**Product**
A self-driving customs inspection robot: a wheeled carrier with a six-axis arm that holds cameras.

**Who needs it, and why**
Customs officers at ports climb into freight containers to read labels and look into crates. The robot does this for them and weighs a crate where it stands.

**Getting about**
- Passes a gap 1,000 mm wide.
- Turns on the spot within a 1,800 mm circle, arm folded, and can close up sideways to a row of crates.
- Climbs a 10% ramp with a sharp crest at the container's sill.
- Travels at 1.4 m/s or more.
- Weighs at most 250 kg, for the van's tail lift.

**Inspecting**
- The arm carries 3.5 kg at its tool flange, cameras included.
- It reaches at least 850 mm from shoulder to wrist, and labels up to 1,500 mm above the floor.
- Tool face to ISO 9409-1-50-4-M6, for our other tools.
- Weighs a standard 600 x 400 mm crate of up to 30 kg.

**Duty and surroundings**
- Six hours' work between charges.
- Charges unattended at our dock, whose sprung contacts push with 100 N, 244 mm above the floor.
- Works outdoors in rain, on gritty and uneven floors.
- People walk round it. It must notice them on every side and stop.

**Making it**
- 60 robots a year.
- We are a small builder of special machines. We assemble by hand and have no moulds or press tools made for one product.
- We build the arm ourselves, so that we can repair it.

# The design

**What the container asks for**

I start with the weights. I allow 185 kg at first. The pieces as drawn come to about 207 kg, an estimate until one is weighed. With a 30 kg crate and 3.5 kg on the arm I design for 241 kg, or 590 N a wheel on average.

On a 10% ramp the slope takes 235 N and rolling at 2% another 47 N. On wheels of 130 mm radius that is 282 × 0.13 / 4 = 9 N m each. The crest matters as much. With a wheelbase of 880 mm it rises 440 × tan 2.9° = 22 mm between the wheels, so the belly must stay above that.

**Four steered wheels**

Two driven wheels with castors turn on the spot but can't close up sideways. Mecanum wheels can, but their small rollers suit neither grit nor a wet ramp. So I steer all four wheels by ±90°, each about an upright axis through its tyre. Turning on the spot needs atan(440/260) = 59°.

Each wheel is a bought 350 W hub motor with a brake, rated at 20 N m against the 9 needed. At 115 rpm it gives 1.57 m/s. Scrubbing a 100 mm tyre round at standstill takes about 0.8 × 590 × 0.025 = 12 N m. The steering servo with its 50:1 gearbox gives 25 N m, and 50 at peak. Two taper roller bearings carry the wheel's side load, so the gearbox carries only torque.

On a rigid frame one wheel would lift off an uneven floor. I hang each wheel on four guide rods with four coil springs, 12 mm up and 8 mm down. The springs are 92 mm free and 77 fitted; at 29.5 N/mm for the four, that bears 440 N. The price is lean: the arm's 117 N m to one side, over 4 × 29.5 × 260² N mm/rad, tilts the carrier 0.8°. That drops a camera 1.1 m out by 16 mm. I accept it, since the camera can be aimed again.

**A frame with 27 mm to spare**

The turning forks pass 27 mm below the floor plate. A bolted frame of 30 mm aluminium profile doesn't fit there. Welded 25.4 mm steel box tube under a 6.35 mm plate does. The 25 kg battery hangs in a tub under the plate's middle, low and between the wheels. The arm stands at one end on a pedestal of four legs, which leaves the deck free for the weighing recess.

**The arm's joints**

The worst case is the arm straight out. My estimates are 3 kg of upper arm at 0.23 m, 6 kg of elbow at 0.50, 1.5 kg of forearm at 0.75, 3 kg of wrist at 0.98, and the 3.5 kg load at 1.20. That makes 117 N m at the shoulder, 48 at the elbow and 9.5 at the wrist's bend.

I use strain wave gears with frameless motors round a hollow shaft, because power and bus can then run through the joints. Size 25 goes into base and shoulder: 1.4 N m × 121 at about 74% gives 125 N m, within the gear's average limit of 140. Size 20 gives 60 N m at elbow and twist, and size 14 gives 13 at bend and tool. One size fewer would be simpler. But size 20 in the wrist adds 1.4 kg in bought gears, motors and brakes alone, so 14 N m at the shoulder, which then needs 131. The large brake holds 1.5 × 121 = 181 N m.

Two equal joints share one housing, barrel and neck at right angles, so three housings make the arm. Links of 455 and 495 mm give 950 mm of reach. Each joint is a cartridge that goes in from its output side, and a cap on the housing's back opens to the drive boards.

The camera leads don't fit inside: leads of 5 and 3 mm side by side need 8 mm, and the wrist's tube has a bore of 6.4. They run in a 30 mm hose outside, which slides in three eyes. The hose limits base, twist, bend and tool to 340° each. It has 490 mm of slack, while all joints at their limits together would draw 685, so the controller must keep the sum in hand.

**Weighing in the rain**

The platter rests on four 50 kg load cells in a recess of 550 × 670 mm. With the crate pushed into a corner, the worst cell bears 111 N, and 15 N of platter. Each cell stands in a cup with a gap of 1.4 mm. The 280 N/mm foot closes it at 390 N, so a dropped crate lands on the cup. The floor's one hole is a drain with a hose to the underside.

**People around it**

Two safety lidars on opposite corners look along the diagonals, and their 270° fields close round all four walls. Rubber safety edges stop the robot on touch when it creeps at 0.15 m/s with the fields muted. They give 12 mm after switching. If the stop chain reacts in 30 ms, 4.5 mm are gone and the rest needs 1.5 m/s², or 360 N. The hub motors give 1,500 at peak, but once their supply is cut the brakes alone must give the 360, which is to be tested. Both systems, and the stop buttons, open two contactors in series and let the brakes close.

**Sixty a year**

- Housings, upper arm and forearm are A356 sand castings. Patterns suit this number, and the heads come in one piece with the link. At 200 N m the upper arm, taken as a tube of 40 mm radius and 4.5 mm wall, sees about 10.5 MPa.
- Skins, panels and covers are laser-cut sheet, mostly 1.9 mm 5052, with straight bends and rolled corners.
- Joint parts and steering housings are turned, so that bearing seats and pilots share an axis.
- The arm's caps and covers are printed in resin and painted, which needs no mould.

**Putting it together**

The frame is welded and painted first. Steering units, forks and wheels go in from below, then the battery tub. The controllers are wired on one plate above the battery, with a socket for each lead. The hood of deck, walls and recess comes down over everything; its panels come off with four screws each. The arm goes on in modules, each link's harness plugged onto the joint through a hatch or an open end. A wheel drops out of open slots once its nuts are loose, its lead's clip is unscrewed and its plug is pulled.

**Check against the brief**

- Gap of 1,000 mm: met, 854 mm over the lidar plates.
- Turning circle: met, 1,525 mm with the arm folded over the deck. Sideways travel: met by the wheels, but missed for closing right up to crates, as told under People.
- Ramp: met for torque, 9 of 20 N m, but not yet shown for clearance. The side covers hang 38 mm above the floor. Without a crate that is 16 over the crest, but only 4 at full bump, from which the squash of the loaded tyres still comes off. It must be measured, and the covers cut higher if it takes the 4.
- Speed: met, 1.57 m/s.
- Mass: met at an estimated 207 kg, though over my first allowance.
- Payload: not shown yet, as 117 of 125 N m at the shoulder leaves only 6% on estimated weights. This is the thinnest margin in the arm, so the links must be weighed, and lightened if they come out heavier.
- Reach: met, 950 mm. With the wrist at 1,500 mm it still reaches 736 mm out.
- Tool face: met for screws, pilot bore, dowel and rim. The flange is 74 mm across, which a tool that centres on the rim wouldn't fit, so its last 8 mm are turned down to the standard's 63.
- Crate: met for size and load; accuracy to be tested.
- Six hours: to be tested. 80% of 2,400 Wh allows 320 W, of which electronics take about 130.
- Dock: met for the push, about 280 N on each of the skirt's two M5 screws, which bear thousands, and 90 MPa in its bent lip, taken as 50 mm wide at each screw, where the steel yields at 140; docking to be tested with the edges lowered, as they then stand out below the contacts.
- Rain: to be tested.
- Gritty and uneven floors: not shown. The guide rods' bushes have no wipers, so their wear in grit is to be tested. A wheel follows 12 mm up and 8 down, and the buyer must tell us how uneven the floors are.
- People: missed, and to be tested. The edges run the whole length of both sides, but for 14 mm between their caps. To close up to crates the lidar fields must be muted, since live ones stop the robot short, and the edges as drawn can't yet guard that alone. There are three weak spots. The lidars look out about 350 to 390 mm above the floor, so they miss anything lower. They must hang low enough to see someone lying there, under 200 mm, though from its foot a 10% ramp then meets their fields within 2 m, so there the robot must slow down and shorten them. The edges, 305 mm up, must come down to just below the lidars' view, clear of the turned wheels, since with the fields muted nothing else would notice that person. And the lidars at two corners stand out past the edges, by 17 mm at the sides, so they touch first. Their plates need safety edges of their own, for which the gap leaves 146 mm. The stop buttons stand 31 mm out from the walls and the isolator's grip 23, but a squeezed edge only 30 - 15 = 15, so they would strike before the robot has stopped. The lowered edges must therefore stand 31 + 15 = 46 mm out, which makes 852 mm over them. Still to be worked out are the brackets that carry lidars and edges so low, outside the wheels, which reach 10 mm past the walls when turned, and how the plates' own edges stay under the lidars' view. The model that follows has none of this, and all of it must be in before a robot works near people. The keys in front would touch first too, by 12 mm, so the officers pull them out before the robot drives; the switches don't enforce it, and must be changed for ones that let it drive only with the key out.
- No moulds or press tools, and an arm built here: met, though its five castings need patterns and core boxes at a foundry.

design.py (build123d, millimetres) builds the pieces and their assembly, and ends with product, the parts list, where each made piece names the folder of its shop programs. Its other words: bodies: what moves as one, the first standing still; joins: how the copies of a body hold; joints: a tree, each at 0 in the pose drawn; stops: copies that meet at the end of a range; couples: gears, screws, belts and cables; rolls: how it runs on the floor; springs: their two ends; cables: drawn only; order: each copy with the way it comes from, and how far; show: about six seconds of the product at work; along: threaded on before the wire is fixed; yearly: how many are made in a year; spec: the ratings, loads, sizes and flows of such a product; drives: what moves each axis; tools: tool points with their payload. Part 1 of 6:

FILE: design.py
"""Customs inspection robot: a four-wheel steered carrier with a six-axis arm and a camera probe."""

import math
from bisect import bisect
from functools import cache
from itertools import accumulate

from build123d import *


# ---------------------------------------------------------------- sizes: fits and fasteners
PITCH = {2: 0.4, 2.5: 0.45, 3: 0.5, 4: 0.7, 5: 0.8, 6: 1, 8: 1.25, 10: 1.5}
CLEAR = {2: 2.4, 2.5: 2.9, 3: 3.4, 4: 4.5, 5: 5.5, 6: 6.6, 8: 9}
CAP_HEAD = {2.5: (4.5, 2), 3: (5.5, 2.5), 4: (7, 3), 5: (8.5, 4), 6: (10, 5), 8: (13, 6)}  # ISO 4762: head, key
BUTTON_HEAD = {3: (5.7, 1.65, 2), 4: (7.6, 2.2, 2.5), 5: (9.5, 2.75, 3), 6: (10.5, 3.3, 4), 8: (14, 4.4, 5)}  # ISO 7380: head, height, key
SUNK_HEAD = {2: (4.48, 1.3), 3: (6.72, 2), 4: (8.96, 2.5), 5: (11.2, 3)}  # ISO 10642: head, key
BEARINGS = {"6805": (25, 37, 7), "6802": (15, 24, 5), "6702": (15, 21, 4), "MR128": (8, 12, 3.5)}
TAPER_BEARINGS = {"32007": (35, 62, 18, 14), "32005": (25, 47, 15, 11.5)}  # ISO 355: bore, outside, width, width of the cup
LEAD = 0.5  # lead-in chamfer
PILOT = 0.04  # play of a spigot in its bore, and at a bonded stator or rotor
REGISTER = 0.02  # H7 on g6, where a reducer is centred on its motor case
BOND, HUB_FLAT = 0.03, 0.5  # play of a seat that is filled with retaining compound; depth of the flat under a hub
SEAT = 0.01  # k5 under a bearing's inner ring, H6 round its outer ring; m6 on a dowel
SLIP = 0.03  # a hole that slips over a dowel is reamed as much over size
CLINCH = {3: (4.2, 6.3, 1.5), 4: (5.4, 7.9, 2)}  # self-clinching nuts: hole, body, height
RIVET_NUT = {4: (6, 10.5), 5: (7, 11.5)}  # flush rivet nuts: hole, length
INSERT, STUD = (4, 6), (6.5, 0.8, 10)  # bonded M3 insert: across, long; M5 weld stud: flange across and high, length


class Sizes:
    """A named list of sizes, for pieces that come in more than one size."""

    def __init__(self, **sizes):
        self.__dict__.update(sizes)


# ---------------------------------------------------------------- sizes: arm joints
# A joint's own frame: z along the axis toward the output, z = 0 under the flexspline's flange. The flexspline is held and the circular spline turns.
# Flange, bolt circles and screw counts are those of the catalogue's hat-type units. rated and peak: what the motor gives through the gear, within the gear's limits for average and repeated peak torque.
# o_rings: bores of the rings in the flexspline's flange and in the circular spline's face.
# tube_plug: x and height over the board of the bundle at the side-entry plug
LARGE = Sizes(
    size=25, ring_d=110, mount_pcd=102, mount_n=12, mount_m=4, mount_screw=35, flange=5, hat=5, hold_n=3, hold_screw=8, ring_z=22, flex_d=63.5,
    out_d=85, out_z=34, gear_w=12, out_pcd=77, out_n=16, out_m=4, out_screw=20, plate=4, link_wall=7, dowel=3, dowel_length=10, o_rings=(93, 67), cord=1,
    case_d=90, tie_pcd=83, tie_m=3, tie_screw=14, shield=8, stator_d=76, stator_l=25, rotor_d=46, rotor_seat=36,
    bearing="6805", seal_d=32, seal_w=4, shaft_bore=18, tube_bearing="6702", tube_d=15, tube_bore=12, tube_seal=21,
    brake_d=50, brake_l=14, ear=3, encoder_d=38, board_d=73, board_hole=19, spacer_pcd=64, spacer=25, stud=8, lead_r=26, lead_d=4, lead_hole=6,
    trunk=4.5, tube_plug=(-15, 3), link_d=4.5, link_socket=(4, 29), link_plug=19, motor_socket=29.5, motor_plug=18,
    disc_d=90, hatch_d=48, ratio=121, rated=125, peak=200, speed=180)
MEDIUM = Sizes(**{**vars(LARGE), **dict(
    size=20, ring_d=90, mount_pcd=84, mount_m=3, mount_screw=30, flange=4, hat=4.5, ring_z=18, flex_d=50.8,
    out_d=70, out_z=28, gear_w=10, out_pcd=62, out_m=3, out_screw=16, link_wall=6, o_rings=(76, 54),
    case_d=73, tie_pcd=66.5, stator_d=60, stator_l=22, rotor_d=36, rotor_seat=30, disc_d=76, hatch_d=42, rated=60, peak=105)})
SMALL = Sizes(
    size=14, ring_d=70, mount_pcd=64, mount_n=8, mount_m=3, mount_screw=25, flange=3, hat=4, hold_n=4, hold_screw=6, ring_z=14, flex_d=35.6,
    out_d=50, out_z=22, gear_w=7, out_pcd=44, out_n=8, out_m=3, out_screw=12, plate=3, link_wall=5, dowel=2, dowel_length=8, o_rings=(57.5, 37.5), cord=0.6,
    case_d=56, tie_pcd=50.5, tie_m=2.5, tie_screw=12, shield=7, stator_d=45, stator_l=16, rotor_d=28, rotor_seat=21,
    bearing="6802", seal_d=21, seal_w=3, shaft_bore=10, tube_bearing="MR128", tube_d=8, tube_bore=6.4, tube_seal=12,
    brake_d=30, brake_l=11, ear=2, encoder_d=22, board_d=54, board_hole=11, spacer_pcd=42, spacer=20, stud=6, lead_r=18, lead_d=3, lead_hole=5,
    trunk=2.8, tube_plug=(-12, 2.5), link_d=2.2, link_socket=(-1.5, 21), link_plug=8, motor_socket=21, motor_plug=12,
    disc_d=56, hatch_d=28, ratio=101, rated=13, peak=28, speed=200)
TUBE_SEAL_W, TUBE_COLLAR, TUBE_SOCKET, LINK_PLUG, FUSE_PLUG = 3, 2, 9, 7, 36  # along the axis: the seal in a shaft's nose; a cable tube's collar, the socket on it, and the plugs
BOARD_T, ENCODER_HEAD = 1.6, (5, 12)
DIAPHRAGM, DIAPHRAGM_ROOM, PLATE_SCREW = 0.6, 0.9, 8  # a flexspline's diaphragm and its room to flex over the case; the M2 screws of an output plate
DOWEL_OUT, DOWEL_ROOM = 3, 0.5  # an output plate's dowel: how far it stands into the link, and the room under its other end in the circular spline
LEAD_ANGLE, BRAKE_LEAD_ANGLE, HEAD_ANGLE = 0, 135, 270  # motor lead, brake lead and encoder head
BEND = 3.3  # a cable's bend radius in diameters
for g in (LARGE, MEDIUM, SMALL):  # stations along the axis, from the output to the board
    g.shaft_d, g.bearing_d, g.bearing_w = BEARINGS[g.bearing]
    g.pilot_d = g.case_d + 2
    g.hub_d = g.shaft_d - 1
    g.spigot = g.hat - DIAPHRAGM - DIAPHRAGM_ROOM
    g.head_room = CAP_HEAD[g.out_m][0] + 1
    g.seat_z = g.out_z + g.plate
    g.gear_z = g.out_z - g.gear_w
    g.front_z = 3 - g.flange
    g.nose_z = g.front_z + g.bearing_w + g.seal_w + 1.5
    g.stator_z = -g.flange - 2
    g.case_z = g.stator_z - g.stator_l - 4
    g.rear_z = g.case_z + 2 - g.bearing_w
    g.shield_z = g.case_z - g.shield
    g.brake_z = g.shield_z - g.brake_l
    g.shaft_z = g.brake_z - 5
    g.tube_z = g.shaft_z - 4
    g.board_z = g.shield_z - g.ear - g.spacer
    g.socket_z = g.seat_z + TUBE_COLLAR
    g.brake_lead_r, g.head_r = g.brake_d / 2 - 1, g.encoder_d / 2 + 3

# ---------------------------------------------------------------- sizes: arm links
ARM_Y, SHOULDER_H, UPPER_ARM, FOREARM, WRIST_H = 430, 220, 455, 495, 155
POSE = Sizes(shoulder=20, elbow=76, bend=84)
# A two-joint module: a barrel along x with its output toward +x, a neck down -z, a cap cut off aslant.
SHOULDER = Sizes(name="Shoulder", gear=LARGE, r=58, sag=3, neck=56.5, face=68, drop=125, back=68, cut=27, rim=10, blend=14, wall=4.5, band=14)
ELBOW = Sizes(name="Elbow", gear=MEDIUM, r=47.5, sag=2.5, neck=46, face=66, drop=120, back=72, cut=33, rim=6, blend=14, wall=4.5, band=12)
WRIST = Sizes(name="Wrist", gear=SMALL, r=37, sag=1.5, neck=36, face=47, drop=86, back=54, cut=27, rim=5, blend=10, wall=4, band=8)
CAP_SLANT, CAP_WALL, DISC_T, DISC_SINK = 28, 3, 3.04, 2
CAP_LIP, LIP_WALL, LIP_PLAY = 5, 2.5, 0.6  # the cap's lip in the cast housing
CAP_LUG, CAP_RIB, CAP_SCREW_IN = (11, 11, 3), 10, 4  # three lugs cast in the seam: wide, thick, and the radius at their root; the cap's ribs on them; their screws from the end disc's edge
CAP_SPIGOT, CAP_SPIGOT_PLAY, CAP_SEAT, CAP_WELL = (6.35, 5), (0.35, 0.5), 6, 6  # a lug's counterbore, and the play of the cap's spigot in it; a screw's head from the seam, and its well
CAP_CORD, CAP_CORD_OUT, GROOVE = 1.5, 1.8, (1.4, 0.75)  # the cord in the cap's seam, and its middle from the bore; an O-ring's groove in cords, wide and deep
MOUTH = 15  # length of the thick ring that takes a joint's screws
# A link's head: a barrel about y at `at` along the link, from the joint's band to the cover.
SHOULDER_HEAD = Sizes(module=SHOULDER, at=0, side=1, r=58.5, outer=149, edge=10, cover=4, screw=12)
ELBOW_HEAD = Sizes(module=ELBOW, at=UPPER_ARM, side=1, r=48.5, outer=129, edge=6, cover=4, screw=12)
WRIST_HEAD = Sizes(module=WRIST, at=FOREARM, side=-1, r=38.5, outer=106, edge=3, cover=7, screw=12)
HEAD_BLEND, ROOT_BLEND = 12, 8
VISE_FLAT = 0.7  # two faint flats on each head, for the vise and the risers
LINK_WALL, HEAD_WALL, CABLE_HOLE = 4.5, 6, 22
# Rows: place along the link, from and to across it, half thickness, fullness.
UPPER_ARM_ROWS = [(0, 88, 146, 54, 4), (65, 84, 147, 52, 3.6), (130, 73, 149, 47, 3), (195, 69, 148, 43, 2.8),
                  (260, 69, 145, 42, 2.8), (325, 70, 139, 42, 2.8), (390, 79, 128, 43, 3.2), (455, 84, 125, 44, 4)]
FOREARM_ROWS = [(208, -34, 2, 22, 2.2), (236, -53, -12, 28, 2.4), (268, -73, -30, 31, 2.6), (305, -90, -45, 32, 2.8),
                (350, -101, -55, 32, 3), (400, -104, -58, 31, 3.2), (448, -104, -59, 31, 3.6), (495, -103, -60, 31, 4)]
SLEEVE_R, SLEEVE_END, ROOT_R, ROOT_END, ROOT_END_R = 48.5, 200, 43, 262, 36
SPIGOT_D, SPIGOT_L, SPIGOT_SCREWS, ROOT_BORE = 76, 18, 6, 62  # the forearm in its sleeve
PLUG_D, PLUG_HOLE = 52, 40
FOOT_R, FOOT_RIM, FOOT_BOLT, FOOT_POCKET, FOOT_SEAT, FOOT_BORE, FOOT_FLOOR = 79, 8, (30, 63), 17, 14, 88, 104
FOOT_DOWEL, FOOT_DOWELS, FOOT_DRAIN = 6, [(-65, 0), (65, 0)], 4  # the drain empties the skirt round the base joint
FOOT_DOWEL_SLOT, FOOT_DOWEL_DEPTH = (8, 6.05), 7  # the first dowel places the foot; the second, in a slot, only keeps it from turning
FOOT_SOCKET_Z, FOOT_SOCKET_Y, FOOT_SOCKET_PAD, CONNECTOR_RISE, CONNECTOR_OUT = 26, 62, 30, 24, 20
FOOT_SLOT, FOOT_SLOT_UP, FOOT_SLOT_DEPTH = (36, 8), 28, 7  # the blind slot over the connector, from the connector's pad
FLANGE_D, FLANGE_SKIRT, FLANGE_BAND = 74, 76, 16
ISO_PCD, ISO_PILOT, ISO_THREAD, ISO_DOWEL, ISO_DOWEL_DEPTH = 50, 31.5, 12, 6, 6  # ISO 9409-1-50-4-M6
ISO_RIM = (63, 8)  # the rim on which some tools centre: across, and its length
HOSE_D, HOLDER_W, HOLDER_WALL, STRAP_W, STRAP_T = 30, 26, 5, 24, 1.5
ARM_STRAP, ARM_HOLDER = 272, (72, 64)
NECK_STRAP, NECK_HOLDER = 98, 74
WRIST_HOLDER = Sizes(x=-8, angle=45, r=68, foot=12)

# ---------------------------------------------------------------- sizes: tool (z = 0 on the flange, down along the probe)
TOOL_PLATE_T, GLAND_X, GLAND_HOLE, GLAND_M = 6.35, -125, 32.5, 32
GLAND_BORE = 21  # through a gland and round its elbow
COLLAR_D, COLLAR_T, PLUG_IN = 64, 6, 16
BARREL_D, BARREL_WALL, BARREL_END, BARREL_PORT, BARREL_PORT_D = 34.925, 2.4, 186, 38, 12
BELL_D, BELL_L, PROBE_D, PROBE_BACK, LIGHT_D = 68, 30, 24, 90, 62
CAMERA, CAMERA_AT, CAMERA_L, LENS_L = 29, (4, 52), 50, 44  # 29 mm body with a C-mount lens
CAMERA_TOP, CAMERA_HOLES, BRACKET, BRACKET_T, BRACKET_W = 12, (18, 42), (31.75, 50.8), 4.76, 30  # the holes from the tool plate
CAMERA_PLUGS, CAMERA_SOCKET = {"data": ((9, 57), 12, 15, 34), "supply": ((-4, 47), 8, 10, 28)}, 7  # on its back: place, thread, and the plug's diameter and length
BRACKET_SCREWS = [(x, 20) for x in (-8, 8)]
PROBE_LEAD, PORT_RIM = 5, (17, 14, 2)  # the grommet in the barrel's port: rim outside and inside, and their height

# ---------------------------------------------------------------- sizes: body
SHELL_X, SHELL_Y, BEVEL_X, BEVEL_Y, END_R, SIDE_R = 380, 615, 125, 94, 50, 25
FLOOR_Z, SEAM_Z, DECK_Z, SEAM = 330, 475, 680, 3
SKIN, DECK_T = 1.9, 3.04
SEAM_SQUEEZE, SEAM_LIP = 0.5, (1, 8)  # the seal between the tiers
HOOD_PLAY, HOOD_HOLE = 2, 7  # the hood goes over the end posts and the arm's seat with this play, and shims take it up at its screws
UNDER_DECK = DECK_Z - DECK_T
BEVEL_ANGLE = math.degrees(math.atan2(BEVEL_Y, BEVEL_X))
END_JOINT, SIDE_JOINT, JOINT_GAP = 204, 250, 1  # upright seams of the lower tier
END_PANEL, END_WINDOW = (206, 478, 654), (180, 518, 640)  # half width, bottom, top
SIDE_PANEL, SIDE_WINDOW = (480, 478, 672), (445, 506, 652)
END_SCREW_Z, SIDE_SCREW_Y, SIDE_SCREW_Z = (502, 643), 465, (494, 661)
LOW_SCREW_Z, LOW_SCREW_X, LOW_SCREW_Y, POST_SCREW = (345, 458), 222, 495, 13
LAMP, LAMP_Z, PROXIMITY, PROXIMITY_X, PROXIMITY_Z, WINDOW_T, WINDOW_LAP = (108, 60), 404, (28, 62), 223, 427, 3, 4
VENT, VENT_Y, VENT_Z = (165, 11), 375, (386, 426)
STRIP, STRIP_Z = (292, 16), 460
LAMP_R, PROXIMITY_R, STRIP_R = 8, 4, 7
LAMP_FLUTES, LAMP_FLUTE, LAMP_FLUTE_DEPTH, LAMP_FLUTE_PITCH = 6, (96, 4), 0.6, 8
PORT, PORT_Z, PORT_SCREWS = (86, 86), 404, 74
CONTROL_DEPTH, LAMP_DEPTH, PROXIMITY_DEPTH = 42, 18, 22
BUTTON_HOLE, BUTTON_Z, KEY_X, BUTTON_X = 22.3, 404, 138, 82  # 22 mm control units
TOP_BUTTON_X, TOP_BUTTON_Z, SIDE_STOP = 114, 618, (-400, 540)
DISPLAY, DISPLAY_AT, READER, READER_AT = (156, 108), (185, 582), (70, 66), (48, 584)
SCREEN, SCREEN_DOWN = (138, 70), 6  # the display's frame is wider above than below
FAN, FAN_SCREWS, FAN_Y, FAN_Z = 80, 71.5, 350, 606  # 80 mm fan
RECESS, RECESS_Y, RECESS_DEPTH, PLATTER_DEPTH, PLATTER_GAP = (550, 670), -160, 79, 45, 6
TRAY_T, TRAY_R, TRAY_GAP, TRAY_Z = DECK_T, 4, 0.1, DECK_Z - RECESS_DEPTH  # its walls meet edge to edge, for a corner weld
PLATTER_T, FINGER_HOLE, FINGER_HOLES = 6.35, 25, [(x, -300) for x in (-60, 60)]  # it lifts out by two holes behind the near rim
CELLS, CELL_H, CELL_BUTTON = (440, 560), 15, 10  # load cells under the platter
STOP_CUP, STOP_FLOOR, STOP_GAP, STOP_SLOT = (54, 46, 25), 3, 1.4, (16, 0.5)  # each cell stands in a cup, on whose rim its 280 N/mm foot lets the platter down at 390 N
CELL_GROMMET = (-60, 620)  # the cells' leads leave by the far wall, above the floor
DRAIN, DRAIN_HOSE, DRAIN_L, DRAIN_SPOUT, DRAIN_BORE = (0, -400), (12, 9), 310, 25, 7  # takes the rain from the recess to under the floor
RANGER, RANGER_Z, RANGER_X, RANGER_Y, RANGER_SCREWS = (30, 22), 658, 20, -190, (42, 24)
BEZEL, BEZEL_T = (52, 34), 1.52
HATCH, HATCH_AT, HATCH_SCREWS, HATCH_WAY = (150, 220), (232, 340), (130, 200), (110, 170)
HATCH_GROOVE, HATCH_GROOVE_DEPTH, HATCH_GROOVE_PITCH = (116, 4), 0.6, 68
GASKET_T, GASKET_FREE = 1, 1.2  # under the hatch
GROMMET_AT, GROMMET_HOLE, DECK_GLAND_AT, ANTENNA_AT = (52, 262), 50, (-62, 262), (300, 510)
ARM_GROMMET_AT, ARM_GROMMET_HOLE, GLAND_TURN = (-12, 282), 32, (120, -70)
AERIAL_LEAD, ARM_LEAD, CELL_LEAD, SCANNER_LEAD = 2.5, 9, 3, 4  # leads that the grommets grip
BUMPER, BUMPER_OUT, BUMPER_R, BUMPER_END, BUMPER_SCREW_X, BUMPER_SCREW_Y = 25.4, 30, 69.85, 10, 150, (400, 60)  # the two bumpers all but meet in the middle of each side
BUMPER_T, BUMPER_WALL, BUMPER_LIP, BUMPER_SLOT = 8.5, 2, 1.5, 15  # the C rail that carries the safety edge
# The black bumper is a hollow rubber safety edge. It gives 15: 3 to switch, and 12 to stop in. The lidars guard all faster travel; with their fields muted the robot
# creeps at 0.15 m/s
EDGE_H, EDGE_R, EDGE_WALL, EDGE_TRAVEL, EDGE_FOOT, EDGE_CAP = 24, 7, 2, 15, (17, 2), 3
CORNER_BLOCK, CORNER_BLOCK_L, CORNER_BLOCK_ALONG, CORNER_BLOCK_SCREWS = 19.05, 56, -12, 36  # under each bevel of the floor: it backs the bumper's rail, and two carry the lidars
LIDAR, LIDAR_H, LIDAR_OUT, LIDAR_ALONG, LIDAR_PLATE_T, LIDAR_SCREWS = 60, 86, 76, 24, 4.76, 40
LIDAR_TURN, LIDAR_GLANDS = 45 - BEVEL_ANGLE, (-10, 10)  # each scanner looks along its corner's diagonal, so that its 270 degrees end along both walls
TUB_X, TUB_Y, TUB_Z, TUB_T, TUB_LIP = 300, 280, 150, 1.52, 30
TUB_SCREWS = [(x * (TUB_X + 18), y) for x in (-1, 1) for y in (-230, 0, 230)]
TUB_END_IN, TUB_END_LIP, TUB_SEAL, TUB_SEAL_GAP = 3, 15, (10, 3), 2  # each end's lip presses a foam strip, wide and thick, against the floor plate
TUB_DRAINS, TUB_DRAIN, BATTERY_FOOT = [(x, y) for x in (-150, 150) for y in (-240, 240)], 8, (24, 6.6, 4)  # the battery stands clear of the drained floor
APRON_X, APRON_Y, APRON_Z, APRON_STEP, APRON_LIP, APRON_SCREW_Y = 330, 292, (38, 232), (-57, 12), 26, (-220, 0, 220)
SKIRT_Y, SKIRT_X, SKIRT_Z, SKIRT_SCREW_X = 586, (140, 205), 200, 130
CHARGER, CHARGER_T, CHARGER_Z, CHARGER_SCREWS = (208, 100), 19.05, 244, (188, 66)
CONTACT, CONTACT_T, CONTACT_Z, CONTACT_SCREW_X = (168, 42), 4.76, (221, 268), 55
CONTACT_POCKET = (CONTACT[0] + 0.6, CONTACT[1] + 0.6, 4.5)
POST_SLEEVE, LUG_T, LUG_OFFSET, LUG_L, POST_WASHER_T = (10, 5.3, 18), 1, 11, 16, 1.3  # a brass sleeve leads each contact through the block to its lug
TERMINAL_WINDOW, TERMINAL_COVER, TERMINAL_WALL, TERMINAL_SCREW_X = (130, 70), (140, 80, 28), 2.5, 77  # behind the block

# ---------------------------------------------------------------- sizes: frame
CHASSIS_T, CHASSIS_R, HATCHWAY, HATCHWAY_R = 6.35, 66, (590, 540), 60
UNDER_FLOOR = FLOOR_Z - CHASSIS_T
RAIL, RAIL_WALL, SIDE_RAIL_Y, END_RAIL_X, CROSS_RAIL_Y = 25.4, 2.1, 485, 225, (345, 520)
UNDER_RAIL = UNDER_FLOOR - RAIL
POST_X, SIDE_POST, SIDE_POST_TOP, TAB, TAB_T, TAB_L, TUBE_R = 197, 50.8, 470, 25.4, 4.76, 20, 3
LEG, LEG_AT, PEDESTAL, PEDESTAL_STOCK, PEDESTAL_T, PEDESTAL_BORE = 38.1, (85, 85), 224, 19.05, 18.5, 100
ARM_SEAT, ARM_SEAT_H, SEAT_SEAL = 156, 6, (186, 162, 4.5)  # the pedestal's faced boss comes up through the deck, which lies on a foam ring round it
PARTITION, PARTITION_T, PARTITION_SCREWS, PARTITION_HOLE = (620, 570), 4.76, (580, 536), (0, -140, GROMMET_HOLE)
LEAD_HOLE_X, LEAD_HOLE, SENSOR_HOLE, CHARGE_HOLE_Y, TIER_Z, TIER = 44, 20, 14, -460, 462, 14
HUB_PLUG, HUB_SOCKET = 38, 14  # what a wheel's M20 connector takes below the floor and above its underside
BATTERY, BATTERY_SCREWS, BATTERY_PLUG, BATTERY_SOCKET = (480, 400, 150), (510, 340), (32, 24, 62), 14  # the plug stands up through the partition
BATTERY_POLES, BATTERY_LEAD, BATTERY_DATA, DATA_LEAD = [(-8, -4), (8, -4)], 8, (0, 6), 4
# Units on the partition: place, size, and the keyed sockets on top, one for each lead, named by where the lead goes.
WHEELS = {"near left": (-1, -1), "near right": (1, -1), "far left": (-1, 1), "far right": (1, 1)}
UNITS = {
    "Computer": Sizes(at=[(-150, 205)], size=(200, 140, 70), fins=True, sockets=[
        "CAN", "battery", "network", "weighing", "lamps", "power relay", "12 V", "24 V", "arm", "display", "reader", "range 1", "range 2", "probe camera", "label camera", "label camera supply"]),
    "Arm controller": Sizes(at=[(150, 205)], size=(200, 140, 80), fins=True, sockets=["arm", "computer", "safety", "24 V", "48 V"]),
    "Router": Sizes(at=[(-240, 90)], size=(100, 70, 35), fins=False, sockets=["12 V", "aerial", "network"]),
    "Network switch": Sizes(at=[(-90, 90)], size=(140, 70, 35), fins=False, sockets=["router", "lidar 2", "computer", "safety", "lidar 1", "24 V"]),
    "Weighing transmitter": Sizes(at=[(60, 90)], size=(100, 70, 30), fins=False, sockets=["computer", "cell 1", "cell 2", "cell 3", "cell 4"]),
    "Converter 24 V": Sizes(at=[(215, 90)], size=(150, 70, 50), fins=True, sockets=["safety", "lamps", "network", "computer", "12 V", "arm", "48 V"]),
    "Safety controller": Sizes(at=[(-182, 10)], size=(220, 70, 90), fins=False, sockets=[
        "key 1", "halt", "start", "near stop", "reset", "key 2", "side stop", "release", "precharge", "contactor 1", "contactor 2", "mirror 1", "mirror 2", "charge relay",
        "proximity 1", "proximity 2", "proximity 3", "proximity 4", "lidar 1", "lidar 2", "edge 1", "edge 2", "network", "arm", "wheels", "24 V"]),
    "Lamp driver": Sizes(at=[(20, 10)], size=(120, 70, 35), fins=False, sockets=["lamp 2", "strip", "lamp 1", "fan 1", "fan 2", "lamp 3", "computer", "24 V", "lamp 4"]),
    "Converter 12 V": Sizes(at=[(160, 10)], size=(100, 70, 35), fins=True, sockets=["router", "computer", "24 V"]),
    "Power relay": Sizes(at=[(266, 10)], size=(54, 56, 40), fins=False, sockets=["button", "in", "computer", "out"]),
    "Bus block": Sizes(at=[(-219, -62)], size=(150, 44, 36), fins=False, sockets=[*WHEELS, "arm", "minus", "precharge", "plus"]),
    "Precharge relay": Sizes(at=[(-86, -62)], size=(56, 56, 45), fins=False, sockets=["out", "in", "coil"]),
    "Contactor": Sizes(at=[(98, -62), (6, -62)], size=(60, 56, 70), fins=False, sockets=["out", "in", "coil", "tap", "mirror"]),
    "Fuse block": Sizes(at=[(225, -62)], size=(130, 50, 36), fins=False, sockets=["drives plus", "drives minus", "plus", "minus", "charge relay", "charge socket", "power relay"]),
    "Charge relay": Sizes(at=[(0, -230)], size=(60, 56, 70), fins=False, sockets=["plus", "minus", "coil", "battery"]),
    "Wheel drive": Sizes(at=[(-190, -230), (190, -230), (-200, -140), (200, -140)], size=(140, 80, 42), fins=True, sockets=["steering", "hub", "48 V", "CAN in", "CAN out", "24 V in", "24 V out"]),
}
UNIT_EAR, UNIT_EAR_T, SOCKET, SOCKET_H, SOCKET_PITCH, TAP_FUSE_H = 14, 3.5, (14, 12), 10, 18, 22
ISOLATOR_Y, CHARGE_SOCKET_Y, RELEASE_Y = -140, -40, 60  # on the right side, all at the buttons' height
ISOLATOR, ISOLATOR_FLANGE, ISOLATOR_SCREWS = (64, 60, 56), (88, 84, 4), (76, 72)

# ---------------------------------------------------------------- sizes: wheel modules (z from the floor)
TRACK, WHEELBASE, TYRE_D, TYRE_W, RIM_D, TREADS = 520, 880, 260, 100, 160, 24
LEG_X, ROD_Y, ROD_D, BLOCK_T, BLOCK_LEG, BLOCK_W, BLOCK_R = 90, 27, 16, 25.4, 22, 82, 3.5
ROD_PLAY, ROD_TIGHT, ROD_HEAD, ROD_STOP = 0.08, 0.03, (20, 2.5), (24, 3)  # a guide rod in its bushes and in the crown; its head and its stop washer
EAR_Z, BUSH_D, BUSH_L, BUSH_FLANGE = (108, 200), 18, 17, (24, 1)  # a flanged bush at each end of a bore
AXLE_D, AXLE_M, AXLE_FLAT, AXLE_END, AXLE_SHIM = 25, 16, 14, 116, (22, 0.5)  # M16 x 1.5, bored for the motor's lead; the shims are chosen so that both blocks slide freely
DROPOUT, DROPOUT_R = AXLE_FLAT + 0.1, 3.5  # the axle's slot is open below
HUB_LEAD, CLIP_Z, CLIP_EYE, CLIP_OUT, CLIP_FOOT = 8, 216, 12, 10, 3  # the lead's clip on the inner block
CLIP_POST, CLIP_GRIP = (30, 8), 0.2  # length and stud of the post that holds the clip out beyond the springs; the clip's squeeze on the lead
LOOP_Z, LOOP_ASIDE = 175, 85  # the lead's loop hangs so low and so far aside: 360 long, where 287 are needed at full lock and droop
CROWN_Z, CROWN_T, CROWN, CROWN_PCD, CROWN_PILOT = 278, 15.88, (212, 88), 58, 26
DROOP, BUMP = 8, 12  # a wheel's four springs give 29.5 N/mm; at rest they bear its 440 N between the two stops
SPRING = Sizes(outer=23.5, wire=3, coils=13, free=92)
SPINDLE_FLANGE, SPINDLE_FLANGE_T, SPINDLE_TOP, SPINDLE_BORE = 72, 9, 376, 19.5  # steering unit
STEER_D, STEER_FLANGE, STEER_FLANGE_T, STEER_PCD, STEER_Z, STEER_TOP = 82, 120, 10, 102, 304.5, 382
LOWER_BEARING_Z, UPPER_BEARING_Z, SPINDLE_D, SPINDLE_RELIEF, KEYED_L = 313, 349, 25, 22.6, 32
STEER_SEAL, CONE_PLAY = (62, 42, 7), 0.01  # the upper cone slides on the spindle, so that the lock nut sets the preload of the two taper bearings
CONE_TIGHT, CUP_TIGHT = 0.03, 0.05  # m6 under the lower cone; the cups stay tight in warm aluminium
CUP_SHOULDERS, CAGE_ROOM = (55, 41), 4.5  # the catalogue's abutments for the lower and the upper cup; room over the lower bearing's cage, where a puller also grips
GEARBOX, GEARBOX_PCD, GEARBOX_PILOT, GEARBOX_SHAFT, GEARBOX_KEY, GEARBOX_H = 58, 70, 50, 14, 5, 180  # 60 mm planetary gearbox flange


# ---------------------------------------------------------------- features that many pieces use
UP, DOWN = (Align.CENTER, Align.CENTER, Align.MIN), (Align.CENTER, Align.CENTER, Align.MAX)


def polar(r, angle):
    return r * math.cos(math.radians(angle)), r * math.sin(math.radians(angle))


def circle_of(pcd, count=4, start=45):
    return [polar(pcd / 2, start + 360 * k / count) for k in range(count)]


def corners_of(w, h, x=0, y=0):
    return [(x + i * w / 2, y + j * h / 2) for i in (-1, 1) for j in (-1, 1)]


def level(z, up=True):
    """A plane across the z axis that looks up or down; x always keeps its sense, y only when it looks up."""
    return Plane((0, 0, z), x_dir=(1, 0, 0), z_dir=(0, 0, 1 if up else -1))


def half_section(*points):
    """The half section of a turned piece from (diameter, z) corners; a third number chamfers that corner."""
    flat, outline = [Vector(p[0] / 2, p[1]) for p in points], []
    for k, p in enumerate(points):
        if len(p) > 2:
            outline += [flat[k] + (flat[(k + step) % len(flat)] - flat[k]).normalized() * p[2] for step in (-1, 1)]
        else:
            outline.append(flat[k])
    with BuildSketch(Plane.XZ) as section:
        with BuildLine():
            Polyline(*outline, close=True)
        make_face()
    return section.sketch


def ring_section(outer, bore, z0, z1, edge=0.3):
    return half_section((bore, z0, edge), (outer, z0, edge), (outer, z1, edge), (bore, z1, edge))


def drill(d, depth):
    """A hole down from each current place."""
    Cylinder(d / 2, depth, align=DOWN, mode=Mode.SUBTRACT)


def tap(m, depth):
    """A blind thread, with the tap drill's run-out below it."""
    drill(m, depth)
    drill(math.floor((m - PITCH[m]) * 10 + 0.6) / 10, depth + 2 * PITCH[m])


def ream(d, depth):
    """A blind reamed hole, with the drill's run-out below it."""
    drill(d, depth)
    drill(round(d) - 0.2, depth + 1)


def lead_in(d):
    """The chamfer at the mouth of a bore."""
    Cone(d / 2, d / 2 + LEAD, LEAD, align=DOWN, mode=Mode.SUBTRACT)


def countersink(m, depth):
    drill(CLEAR[m], depth)
    Cone(0, SUNK_HEAD[m][0] / 2, SUNK_HEAD[m][0] / 2, align=DOWN, mode=Mode.SUBTRACT)


def strip(points, radii, t):
    """The section of a bent sheet: its one face runs through the points, the metal lies to the left, the bends have these inside radii."""
    line = [Vector(*p) for p in points]
    ways = [(b - a).normalized() for a, b in zip(line, line[1:])]
    lefts = [Vector(-w.Y, w.X) for w in ways]
    other = [line[0] + lefts[0] * t, *(p + (a + b) * (t / (1 + a.dot(b))) for p, a, b in zip(line[1:], lefts, lefts[1:])), line[-1] + lefts[-1] * t]
    with BuildSketch() as section:
        with BuildLine():
            Polyline(*line, *other[::-1], close=True)
        make_face()
        for k, r in enumerate(radii, 1):
            to_left = ways[k - 1].cross(ways[k]).Z > 0
            for corner, radius in ((line[k], r + t * to_left), (other[k], r + t * (not to_left))):
                fillet(section.vertices().sort_by_distance(corner)[0], radius)
    return section.sketch


def rounded_section(x, y0, y1, h, n):
    """A link's outline across x: y0 to y1 wide, h to each side of the parting, n its fullness (2 is an ellipse); it leans in for draft."""
    y, half, lean, edges = (y0 + y1) / 2, (y1 - y0) / 2, 0.035 * h, []
    for high in (h, -h):
        turns = [k * math.pi / 400 for k in range(401)]
        rise = [abs(math.sin(t)) ** (2 / n) if 0 < k < 400 else 0 for k, t in enumerate(turns)]
        fine = [Vector(x, y + (half - lean * r) * math.copysign(abs(math.cos(t)) ** (2 / n), math.cos(t)), high * r) for t, r in zip(turns, rise)]
        run = [0, *accumulate((b - a).length for a, b in zip(fine, fine[1:]))]
        spots = [(bisect(run, s := run[-1] * k / 12) - 1, s) for k in range(1, 12)]
        points = [fine[0], *(fine[i] + (fine[i + 1] - fine[i]) * ((s - run[i]) / (run[i + 1] - run[i])) for i, s in spots), fine[-1]]
        ways = [Vector(0, -lean, way * high).normalized() * (run[-1] / 12) for way in (1, -1)]
        edges.append(Edge.make_spline(points, ways, parameters=list(range(13)), scale=False))
    return Wire(edges)


def lofted(rows, wall=0.0):
    """A smooth body through the rows; with a wall, the room inside it."""
    sections = []
    for k, (x, y0, y1, h, n) in enumerate(rows):
        a, b = rows[max(k - 1, 0)], rows[min(k + 1, len(rows) - 1)]
        w0, w1 = (wall * math.hypot(1, (b[i] - a[i]) / (b[0] - a[0])) for i in (1, 2))
        sections.append(rounded_section(x, y0 + w0, y1 - w1, h - wall, n))
    return Solid.make_loft(sections)


# ---------------------------------------------------------------- standard parts
def key_socket(z, across, depth):
    with BuildSketch(level(z)) as socket:
        RegularPolygon(across / 2, 6, major_radius=False)
    extrude(socket.sketch, -depth, mode=Mode.SUBTRACT)


def make_cap_screw(m, length):
    head, key = CAP_HEAD[m]
    with BuildPart() as screw:
        revolve(half_section((0, -length), (m, -length, 0.1 * m), (m, 0), (head, 0), (head, m, 0.1 * m), (0, m)), Axis.Z)
        key_socket(m, key, 0.55 * m)
    return screw.part


def make_button_screw(m, length):
    head, height, key = BUTTON_HEAD[m]
    with BuildPart() as screw:
        revolve(half_section((0, -length), (m, -length, 0.1 * m), (m, 0), (head, 0), (head, 0.15 * height), (0.9 * head, 0.4 * height), (1.25 * key, height), (0, height)), Axis.Z)
        key_socket(height, key, 0.6 * height)
    return screw.part


def make_sunk_screw(m, length):
    head, key = SUNK_HEAD[m]
    with BuildPart() as screw:
        revolve(half_section((0, -length), (m, -length, 0.1 * m), (m, (m - head) / 2), (head, 0), (0, 0)), Axis.Z)
        key_socket(0, key, 0.4 * m)
    return screw.part


def make_dowel(d, length):
    with BuildPart() as dowel:
        revolve(half_section((0, 0), (d + SEAT, 0, 0.1 * d), (d + SEAT, length, 0.1 * d), (0, length)), Axis.Z)
    return dowel.part


def make_nut(m, across, height, collar=0):
    with BuildPart() as nut:
        with BuildSketch():
            RegularPolygon(across / 2, 6, major_radius=False)
            Circle(m / 2, mode=Mode.SUBTRACT)
        extrude(amount=height)
        if collar:  # holds the nylon ring
            revolve(half_section((m, height), (0.94 * across, height), (0.8 * across, height + collar), (m, height + collar)), Axis.Z)
    return nut.part


def make_set_screw(m, length):
    with BuildPart() as screw:
        revolve(half_section((0, -length), (m, -length, 0.12 * m), (m, 0), (0, 0)), Axis.Z)
        key_socket(0, m / 2, 0.6 * m)
    return screw.part


def make_clinch_nut(m):
    hole, body, height = CLINCH[m]
    with BuildPart() as nut:
        revolve(half_section((m, -0.9), (hole, -0.9), (hole, 0), (body, 0), (body, height), (m, height)), Axis.Z)
    return nut.part


def make_rivet_nut(m):
    """z = 0 is the wall's face. The bulge that setting raises behind the wall is left out"""
    hole, length = RIVET_NUT[m]
    with BuildPart() as nut:
        revolve(ring_section(hole, m, -length, 0, 0.2), Axis.Z)
    return nut.part


def make_spacer(m, length, stud):
    """A hexagon spacer with a stud below and a thread above."""
    with BuildPart() as spacer:
        with BuildSketch():
            RegularPolygon(CAP_HEAD[m][0] / 2, 6, major_radius=False)
        extrude(amount=length)
        Cylinder(m / 2, stud, align=DOWN)
        with Locations(level(length)):
            drill(m, 10)
    return spacer.part


def make_weld_stud():
    flange, t, length = STUD
    with BuildPart() as stud:
        revolve(half_section((0, 0), (flange, 0), (flange, t), (5, t), (5, length, 0.5), (0, length)), Axis.Z)
    return stud.part


def make_bearing_ring(name, outer):
    bore, outside, width = BEARINGS[name]
    d = bore + 0.32 * (outside - bore) + 0.1 * outer
    track = [(d, 0.35 * width), (d - 0.1 * (outside - bore), 0.5 * width), (d, 0.65 * width)]  # the balls' groove in the inner ring
    with BuildPart() as ring:
        revolve(half_section((d, 0), *track, (d, width), (outside if outer else bore, width, 0.3), (outside if outer else bore, 0, 0.3)), Axis.Z)
    return ring.part


def make_taper_ring(name, outer):
    """The cup, or the cone with its rollers; z = 0 on the cone's back."""
    bore, outside, width, cup = TAPER_BEARINGS[name]
    track = [(outside - 4 - 2 * run * math.tan(math.radians(15)) + 0.04 * outer, width - cup + run) for run in (0, cup if outer else cup - 1.5)]
    rest = [(outside, width, 0.6), (outside, width - cup, 0.3)] if outer else [(bore + 4, width - 1.5), (bore + 4, width), (bore, width, 0.3), (bore, 0, 0.6), ((bore + outside) / 2, 0)]
    with BuildPart() as ring:
        revolve(half_section(*track, *rest), Axis.Z)
    return ring.part


def make_o_ring(bore, cord):
    """z = 0 is the floor of its groove."""
    with BuildPart() as ring:
        with Locations((0, 0, cord / 2)):
            Torus((bore + cord) / 2, cord / 2)
    return ring.part


def make_ring(outer, bore, height, edge=0.3):
    """A bought part that is a plain ring: seal, bush, washer, magnet ring."""
    with BuildPart() as ring:
        revolve(ring_section(outer, bore, 0, height, edge), Axis.Z)
    return ring.part


# ---------------------------------------------------------------- arm joints, each in its joint's frame
def mount_screws(g):
    """The dowel stands at 0, between two of them."""
    return circle_of(g.mount_pcd, g.mount_n, 180 / g.mount_n)


def out_screws(g):
    return circle_of(g.out_pcd, g.out_n, 180 / g.out_n)


def hold_screws(g):
    """They hold the reducer on its case until the cartridge is in its housing."""
    return circle_of(g.mount_pcd, g.hold_n, 180 / g.hold_n)


def plate_screws(g):
    """They hold the output plate on the reducer until the link is on."""
    return circle_of(g.out_pcd, 2, 90)


def o_ring_groove(bore, cord, face, inward):
    """In the face at that z."""
    half, floor = GROOVE[0] * cord, face + inward * GROOVE[1] * cord
    revolve(half_section((bore + cord - half, face), (bore + cord + half, face), (bore + cord + half, floor), (bore + cord - half, floor)), Axis.Z, mode=Mode.SUBTRACT)


def make_motor_case(g):
    """Carries the stator, the front bearing and the seal; its flange is the first line of the joint's bright band."""
    nose, spigot, bearing_top = g.bearing_d + 5, g.pilot_d - 2 - REGISTER, g.front_z + g.bearing_w
    with BuildPart() as case:
        revolve(half_section(
            (g.seal_d, g.nose_z, LEAD), (nose, g.nose_z, LEAD), (nose, g.spigot), (spigot, g.spigot, 0.3), (spigot, 0), (g.ring_d, 0, 0.3), (g.ring_d, -g.flange, 0.3),
            (g.pilot_d - PILOT, -g.flange), (g.pilot_d - PILOT, -g.flange - 7), (g.case_d, -g.flange - 9), (g.case_d, g.case_z, LEAD),
            (g.stator_d + PILOT, g.case_z, LEAD), (g.stator_d + PILOT, g.stator_z), (g.stator_d - 4, g.stator_z), (g.stator_d - 4, -g.flange),
            (g.bearing_d + BOND, -g.flange, LEAD), (g.bearing_d + BOND, bearing_top), (g.seal_d, bearing_top)), Axis.Z)
        with Locations(level(0)):
            with Locations(mount_screws(g)):
                drill(CLEAR[g.mount_m], g.flange)
            with Locations((g.mount_pcd / 2, 0)):
                drill(g.dowel + SLIP, g.flange)
        with Locations(level(-g.flange, up=False)), Locations(hold_screws(g)):
            countersink(2, g.flange)
        with Locations(level(g.case_z, up=False)), Locations(circle_of(g.tie_pcd, start=0)):
            tap(g.tie_m, 8)
    return case.part


def make_end_shield(g):
    washer_z = g.rear_z - 1
    with BuildPart() as shield:
        revolve(half_section(
            (g.bearing_d - 4, g.shield_z, 0.3), (g.case_d, g.shield_z, LEAD), (g.case_d, g.case_z, 0.3), (g.stator_d, g.case_z), (g.stator_d, g.case_z + 2, LEAD),
            (g.bearing_d + SEAT, g.case_z + 2, LEAD), (g.bearing_d + SEAT, washer_z), (g.bearing_d - 4, washer_z)), Axis.Z)
        with Locations(level(g.case_z + 2)):
            with Locations(circle_of(g.tie_pcd, start=0)):
                drill(CLEAR[g.tie_m], g.shield + 2)
            with Locations(polar(g.lead_r, LEAD_ANGLE)):
                drill(g.lead_hole, g.shield + 2)
        with Locations(level(g.shield_z, up=False)), Locations(circle_of(g.spacer_pcd)):
            tap(3, g.stud - g.ear + 0.8)
    return shield.part


def hub_flat(g, start, end, mode):
    """The flat by which a hub is driven: it comes off the shaft, and stays in the hub's bore."""
    with Locations((g.hub_d / 2 - HUB_FLAT - BOND * (mode is Mode.SUBTRACT), 0, start)):
        Box(2 * HUB_FLAT, 0.45 * g.hub_d + 2 * (mode is Mode.SUBTRACT), end - start, align=(Align.MIN, Align.CENTER, Align.MIN), mode=mode)


def make_rotor_shaft(g):
    """Wave generator in front, rotor between the bearings, brake hub and encoder ring behind; the cable tube's seal in its nose, its bearing in the tail."""
    _, tail_bore, tail_depth = BEARINGS[g.tube_bearing]
    hub, journal, step, collar = g.hub_d - BOND, g.shaft_d + SEAT, g.shaft_d + 2.6, g.rotor_seat + 3
    rotor_front, rotor_back, seal_z = g.stator_z - 3, g.stator_z - g.stator_l + 3, g.out_z - 1 - TUBE_SEAL_W
    with BuildPart() as shaft:
        revolve(half_section(
            (g.shaft_bore, seal_z), (g.tube_seal, seal_z), (g.tube_seal, g.out_z - 1, 0.2), (hub, g.out_z - 1, 0.3), (hub, g.gear_z), (journal, g.gear_z, 0.2), (journal, g.front_z), (step, g.front_z), (step, g.stator_z),
            (collar, g.stator_z, 0.3), (collar, rotor_front), (g.rotor_seat - PILOT, rotor_front), (g.rotor_seat - PILOT, rotor_back, 0.3), (step, rotor_back),
            (step, g.case_z + 2), (journal, g.case_z + 2), (journal, g.shield_z - 2, 0.2), (hub, g.shield_z - 2), (hub, g.shaft_z, 0.3),
            (tail_bore + BOND, g.shaft_z, 0.2), (tail_bore + BOND, g.shaft_z + tail_depth), (g.shaft_bore, g.shaft_z + tail_depth)), Axis.Z)
        hub_flat(g, g.gear_z, g.out_z, Mode.SUBTRACT)
        hub_flat(g, g.shaft_z, g.shield_z - 2, Mode.SUBTRACT)
    return shaft.part


def make_output_plate(g):
    """Shuts the gear's grease in, and carries the cable tube and the output's dowel."""
    with BuildPart() as plate:
        revolve(half_section((g.tube_d, g.out_z, 0.3), (g.out_d - 0.1, g.out_z, 0.3), (g.out_d - 0.1, g.seat_z, LEAD), (g.tube_d, g.seat_z, 0.3)), Axis.Z)
        with Locations(level(g.seat_z)):
            with Locations(out_screws(g)):
                drill(CLEAR[g.out_m], g.plate)
            with Locations((g.out_pcd / 2, 0)):
                drill(g.dowel, g.plate)
            with Locations(plate_screws(g)):
                countersink(2, g.plate)
    return plate.part


def make_cable_tube(g):
    """Guards the cable from the rotor, and brings the output's angle back to the encoder head."""
    with BuildPart() as tube:
        revolve(half_section(
            (g.tube_bore, g.tube_z, 0.2), (g.tube_d - BOND, g.tube_z, 0.2), (g.tube_d - BOND, g.seat_z),
            (g.tube_d + 3, g.seat_z), (g.tube_d + 3, g.socket_z, 0.3), (g.tube_bore, g.socket_z, LEAD)), Axis.Z)
    return tube.part


def plug_nose(g, play):
    """The keyed outline that a tube's socket and its plug share."""
    r = g.tube_d / 2 - play
    with BuildSketch() as nose:
        Circle(r)
        with Locations((0, 0.7 * g.tube_d / 2 - play)):
            Rectangle(2 * r, r, align=(Align.CENTER, Align.MIN), mode=Mode.SUBTRACT)
    return nose.sketch


def make_tube_socket(g):
    """Ends a joint's own wires on the mouth of its cable tube."""
    with BuildPart() as socket:
        revolve(half_section((0, 0), (g.tube_d + 3, 0), (g.tube_d + 3, TUBE_SOCKET, LEAD), (0, TUBE_SOCKET)), Axis.Z)
        extrude(level(TUBE_SOCKET) * plug_nose(g, 0.02), 3 - TUBE_SOCKET, mode=Mode.SUBTRACT)
    return socket.part

def make_link_plug(g, height):
    """The plug of a link's harness; z = 0 on the socket."""
    with BuildPart() as plug:
        revolve(half_section((0, 0), (g.tube_d + 2, 0), (g.tube_d + 2, height, 1), (0, height)), Axis.Z)
        extrude(plug_nose(g, 0), 4 - TUBE_SOCKET)
    return plug.part


def make_blanking_plug(g):
    """Shuts the last joint's cable tube, which passes no wires on; z = 0 on the tube's collar."""
    shank = g.tube_bore + 0.4
    with BuildPart() as plug:
        revolve(half_section((0, -8), (shank, -8, 0.8), (shank, 0), (g.tube_d + 2, 0), (g.tube_d + 2, 2.5, LEAD), (0, 2.5)), Axis.Z)
    return plug.part


def make_flexspline(g):
    """Hat type: a flange, a diaphragm and a thin toothed tube."""
    rim, bore = g.pilot_d - 2, g.flex_d - 1.6
    with BuildPart() as flex:
        revolve(half_section((rim, 0, 0.3), (g.ring_d, 0, 0.3), (g.ring_d, g.hat, 0.3), (g.flex_d, g.hat), (g.flex_d, g.out_z - 1), (bore, g.out_z - 1), (bore, g.hat - DIAPHRAGM), (rim, g.hat - DIAPHRAGM)), Axis.Z)
        with Locations(level(g.hat)):
            with Locations(mount_screws(g)):
                drill(CLEAR[g.mount_m], g.hat)
            with Locations(hold_screws(g)):
                drill(2, g.hat)
        o_ring_groove(g.o_rings[0], g.cord, 0, 1)
    return flex.part


def roller_track(g, play):
    """The line between the crossed-roller bearing's rings, with the V of its rollers."""
    middle, v = (g.hat + g.ring_z) / 2, (g.mount_pcd - g.out_d) / 6
    return [(g.out_d + play, middle - v), (g.out_d + play + 2 * v, middle), (g.out_d + play, middle + v)]


def make_roller_outer(g):
    with BuildPart() as ring:
        revolve(half_section((g.ring_d, g.ring_z, 0.3), (g.ring_d, g.hat, 0.3), (g.out_d + PILOT, g.hat), *roller_track(g, PILOT), (g.out_d + PILOT, g.ring_z)), Axis.Z)
        with Locations(level(g.ring_z)), Locations(mount_screws(g)):
            drill(CLEAR[g.mount_m], g.ring_z)
    return ring.part


def make_roller_inner(g):
    bore, d = g.flex_d + 3, g.out_d - PILOT
    with BuildPart() as ring:
        revolve(half_section((bore, g.gear_z), (bore, g.hat + 1), (d, g.hat + 1), *roller_track(g, -PILOT), (d, g.gear_z)), Axis.Z)
    return ring.part


def make_circular_spline(g):
    with BuildPart() as ring:
        revolve(ring_section(g.out_d - PILOT, g.flex_d + 0.1, g.gear_z, g.out_z), Axis.Z)
        with Locations(level(g.out_z)):
            with Locations(out_screws(g)):
                drill(g.out_m, g.gear_w)
            with Locations((g.out_pcd / 2, 0)):
                drill(g.dowel + SLIP, g.dowel_length - g.plate - DOWEL_OUT + DOWEL_ROOM)
            with Locations(plate_screws(g)):
                drill(2, PLATE_SCREW - 2)
        o_ring_groove(g.o_rings[1], g.cord, g.out_z, -1)
    return ring.part


def make_wave_generator(g):
    """The cam with its thin bearing."""
    d, top = g.flex_d - 1.7, g.out_z - 1
    with BuildPart() as cam:
        revolve(half_section((g.hub_d, g.gear_z, 0.3), (d, g.gear_z, 0.3), (d, top, 0.3), (d - 3, top), (d - 3, top - 1.5), (0.8 * d, top - 1.5), (0.8 * d, top), (g.hub_d, top, 0.3)), Axis.Z)
        hub_flat(g, g.gear_z, top, Mode.ADD)
    return cam.part


def make_stator(g):
    """Lamination stack with its potted end turns."""
    back, bore = g.stator_z - g.stator_l, g.rotor_d + 1
    with BuildPart() as stator:
        revolve(half_section((bore + 2, g.stator_z), (g.stator_d, g.stator_z, LEAD), (g.stator_d, back + 3), (g.stator_d - 2, back + 3), (g.stator_d - 2, back, 1),
                             (bore + 2, back), (bore, back + 3), (bore, g.stator_z - 3)), Axis.Z)
    return stator.part


def make_brake(g):
    """Magnet, springs and armature, on four ears; z = 0 on the end shield. A groove lets the motor's lead by."""
    bore, disc = g.hub_d + 5, 0.7 * g.brake_d + 0.4
    with BuildPart() as brake:
        revolve(half_section((g.brake_d, 0), (g.brake_d, -g.brake_l, LEAD), (bore, -g.brake_l), (bore, -4.1), (disc, -4.1), (disc, -1.9), (bore, -1.9), (bore, 0)), Axis.Z)
        with BuildSketch():
            with PolarLocations((g.spacer_pcd + g.brake_d) / 4, 4, 45):
                SlotCenterToCenter((g.spacer_pcd - g.brake_d) / 2, 7)
            with Locations(circle_of(g.spacer_pcd)):
                Circle(CLEAR[3] / 2, mode=Mode.SUBTRACT)
        extrude(amount=-g.ear)
        with Locations(polar(g.lead_r, LEAD_ANGLE)):
            drill(g.lead_d + 1, g.brake_l)
    return brake.part


def make_brake_hub(g):
    """The hub with its friction disc."""
    disc, end = 0.7 * g.brake_d, -g.brake_l - 1
    with BuildPart() as hub:
        revolve(half_section((g.hub_d, -2, 0.3), (disc, -2), (disc, -4), (g.hub_d + 4, -4), (g.hub_d + 4, end), (g.hub_d, end)), Axis.Z)
        hub_flat(g, end, -2, Mode.ADD)
    return hub.part


def make_encoder_head(g):
    """Reads the rims of both magnetic rings; it stands on the back of the drive board."""
    with BuildPart() as head:
        with Locations(Rot(0, 0, HEAD_ANGLE) * Pos(g.head_r, 0)):
            Box(*ENCODER_HEAD, g.brake_z - 1.5 - g.board_z, align=UP)
    return head.part


def make_drive_board(g):
    with BuildPart() as board:
        with BuildSketch():
            Circle(g.board_d / 2)
            Circle(g.board_hole / 2, mode=Mode.SUBTRACT)
            with Locations(circle_of(g.spacer_pcd)):
                Circle(1.6, mode=Mode.SUBTRACT)
        extrude(amount=BOARD_T)
    return board.part


# ---------------------------------------------------------------- arm: two-joint modules
def mouths(m):
    """The two faces of a module's housing that take a joint: barrel, then neck."""
    return Plane((m.face, 0, 0), x_dir=(0, 0, 1), z_dir=(1, 0, 0)), Plane((0, 0, -m.drop), x_dir=(1, 0, 0), z_dir=(0, 0, -1))


def cap_plane(m):
    """The slanted seam; it looks toward the cap."""
    across, up = polar(1, CAP_SLANT)
    return Plane((-m.cut, 0, 0), x_dir=(0, 1, 0), z_dir=(-across, 0, up))


def cap_end(m):
    """The cap's flat end; it looks outward, and its x points up."""
    return Plane((-m.back, 0, 0), x_dir=(0, 0, 1), z_dir=(-1, 0, 0))


def cap_screws(m):
    """Where the cap's three screws cross the seam; they lie along the barrel, under the end disc."""
    spots = circle_of(m.gear.disc_d - 2 * CAP_SCREW_IN, 3, 60)
    return [Plane((z * math.tan(math.radians(CAP_SLANT)) - m.cut, y, z), x_dir=(0, 0, 1), z_dir=(-1, 0, 0)) for z, y in spots]


def cap_webs(m, width, root=0):
    """Bars along the barrel, from each of the cap's screws out through the wall, which they meet with the radius `root`."""
    screw, wall = m.gear.disc_d / 2 - CAP_SCREW_IN, m.r - m.wall - m.sag / 3 + 0.2
    with BuildSketch() as web:
        if root:
            with Locations((screw, 0)):
                Rectangle(m.r, width + 3 * root, align=(Align.MIN, Align.CENTER))
            Circle(wall, mode=Mode.SUBTRACT)
        with Locations((screw + m.r / 4, 0)):
            SlotCenterToCenter(m.r / 2, width)
        if root:
            fillet(web.vertices().filter_by(lambda v: abs(math.hypot(v.X, v.Y) - wall) + abs(abs(v.Y) - width / 2) < 0.01), root)
    with BuildPart() as webs:
        with BuildSketch(cap_end(m).offset(m.r)), PolarLocations(0, 3, 60):
            add(web.sketch)
        extrude(amount=-m.back - 2 * m.r)
    return webs.part


def cap_lugs(m, stock):
    """The housing's lugs, with stock beyond the seam."""
    width, thick, root = CAP_LUG
    with BuildPart() as lugs:
        add(cap_webs(m, width, root))
        split(bisect_by=cap_plane(m).offset(stock), keep=Keep.BOTTOM)
        split(bisect_by=cap_plane(m).offset(-thick * math.cos(math.radians(CAP_SLANT))), keep=Keep.TOP)
    return lugs.part


def barrel_section(m, wall):
    reach, r = m.face + 20, m.r - wall
    with BuildSketch() as section:
        with BuildLine():
            ThreePointArc((reach, r - m.sag), (0, r), (-reach, r - m.sag))
            Polyline((-reach, r - m.sag), (-reach, 0), (reach, 0), (reach, r - m.sag))
        make_face()
    return section.sketch


@cache
def module_skin(m):
    """The outside of housing and cap together."""
    with BuildPart() as skin:
        revolve(barrel_section(m, 0), Axis.X)
        with BuildSketch(Plane.YZ):
            with BuildLine():
                ThreePointArc((m.neck, -m.drop), (m.neck + 0.3, -m.drop / 2), (m.r - 4, 0))
                Polyline((m.r - 4, 0), (0, 0), (0, -m.drop), (m.neck, -m.drop))
            make_face()
        revolve(axis=Axis.Z)
        fillet(skin.edges(Select.NEW), m.blend)
        split(bisect_by=Plane.YZ.offset(m.face), keep=Keep.BOTTOM)
    return skin.part


@cache
def module_room(m, bore):
    """The cored inside, with mouths of that bore."""
    barrel, neck = 2 * (m.r - m.wall - m.sag / 3), 2 * (m.neck - m.wall - 1)
    with BuildPart() as room:
        for mouth, d, length in zip(mouths(m), (barrel, neck), (m.face + m.back + 40, m.drop)):
            step = (d - bore) / 2
            revolve(mouth * half_section((0, 0), (bore, 0), (bore, -MOUTH), (d, -MOUTH - step), (d, -length), (0, -length)), Axis(mouth.origin, mouth.z_dir))
    return room.part


def wrist_holder_plane():
    """Where the hose holder's screw enters the wrist housing."""
    side, up = polar(1, 90 - WRIST_HOLDER.angle)
    return Plane((WRIST_HOLDER.x, side * WRIST.r, up * WRIST.r), x_dir=(1, 0, 0), z_dir=(0, side, up))
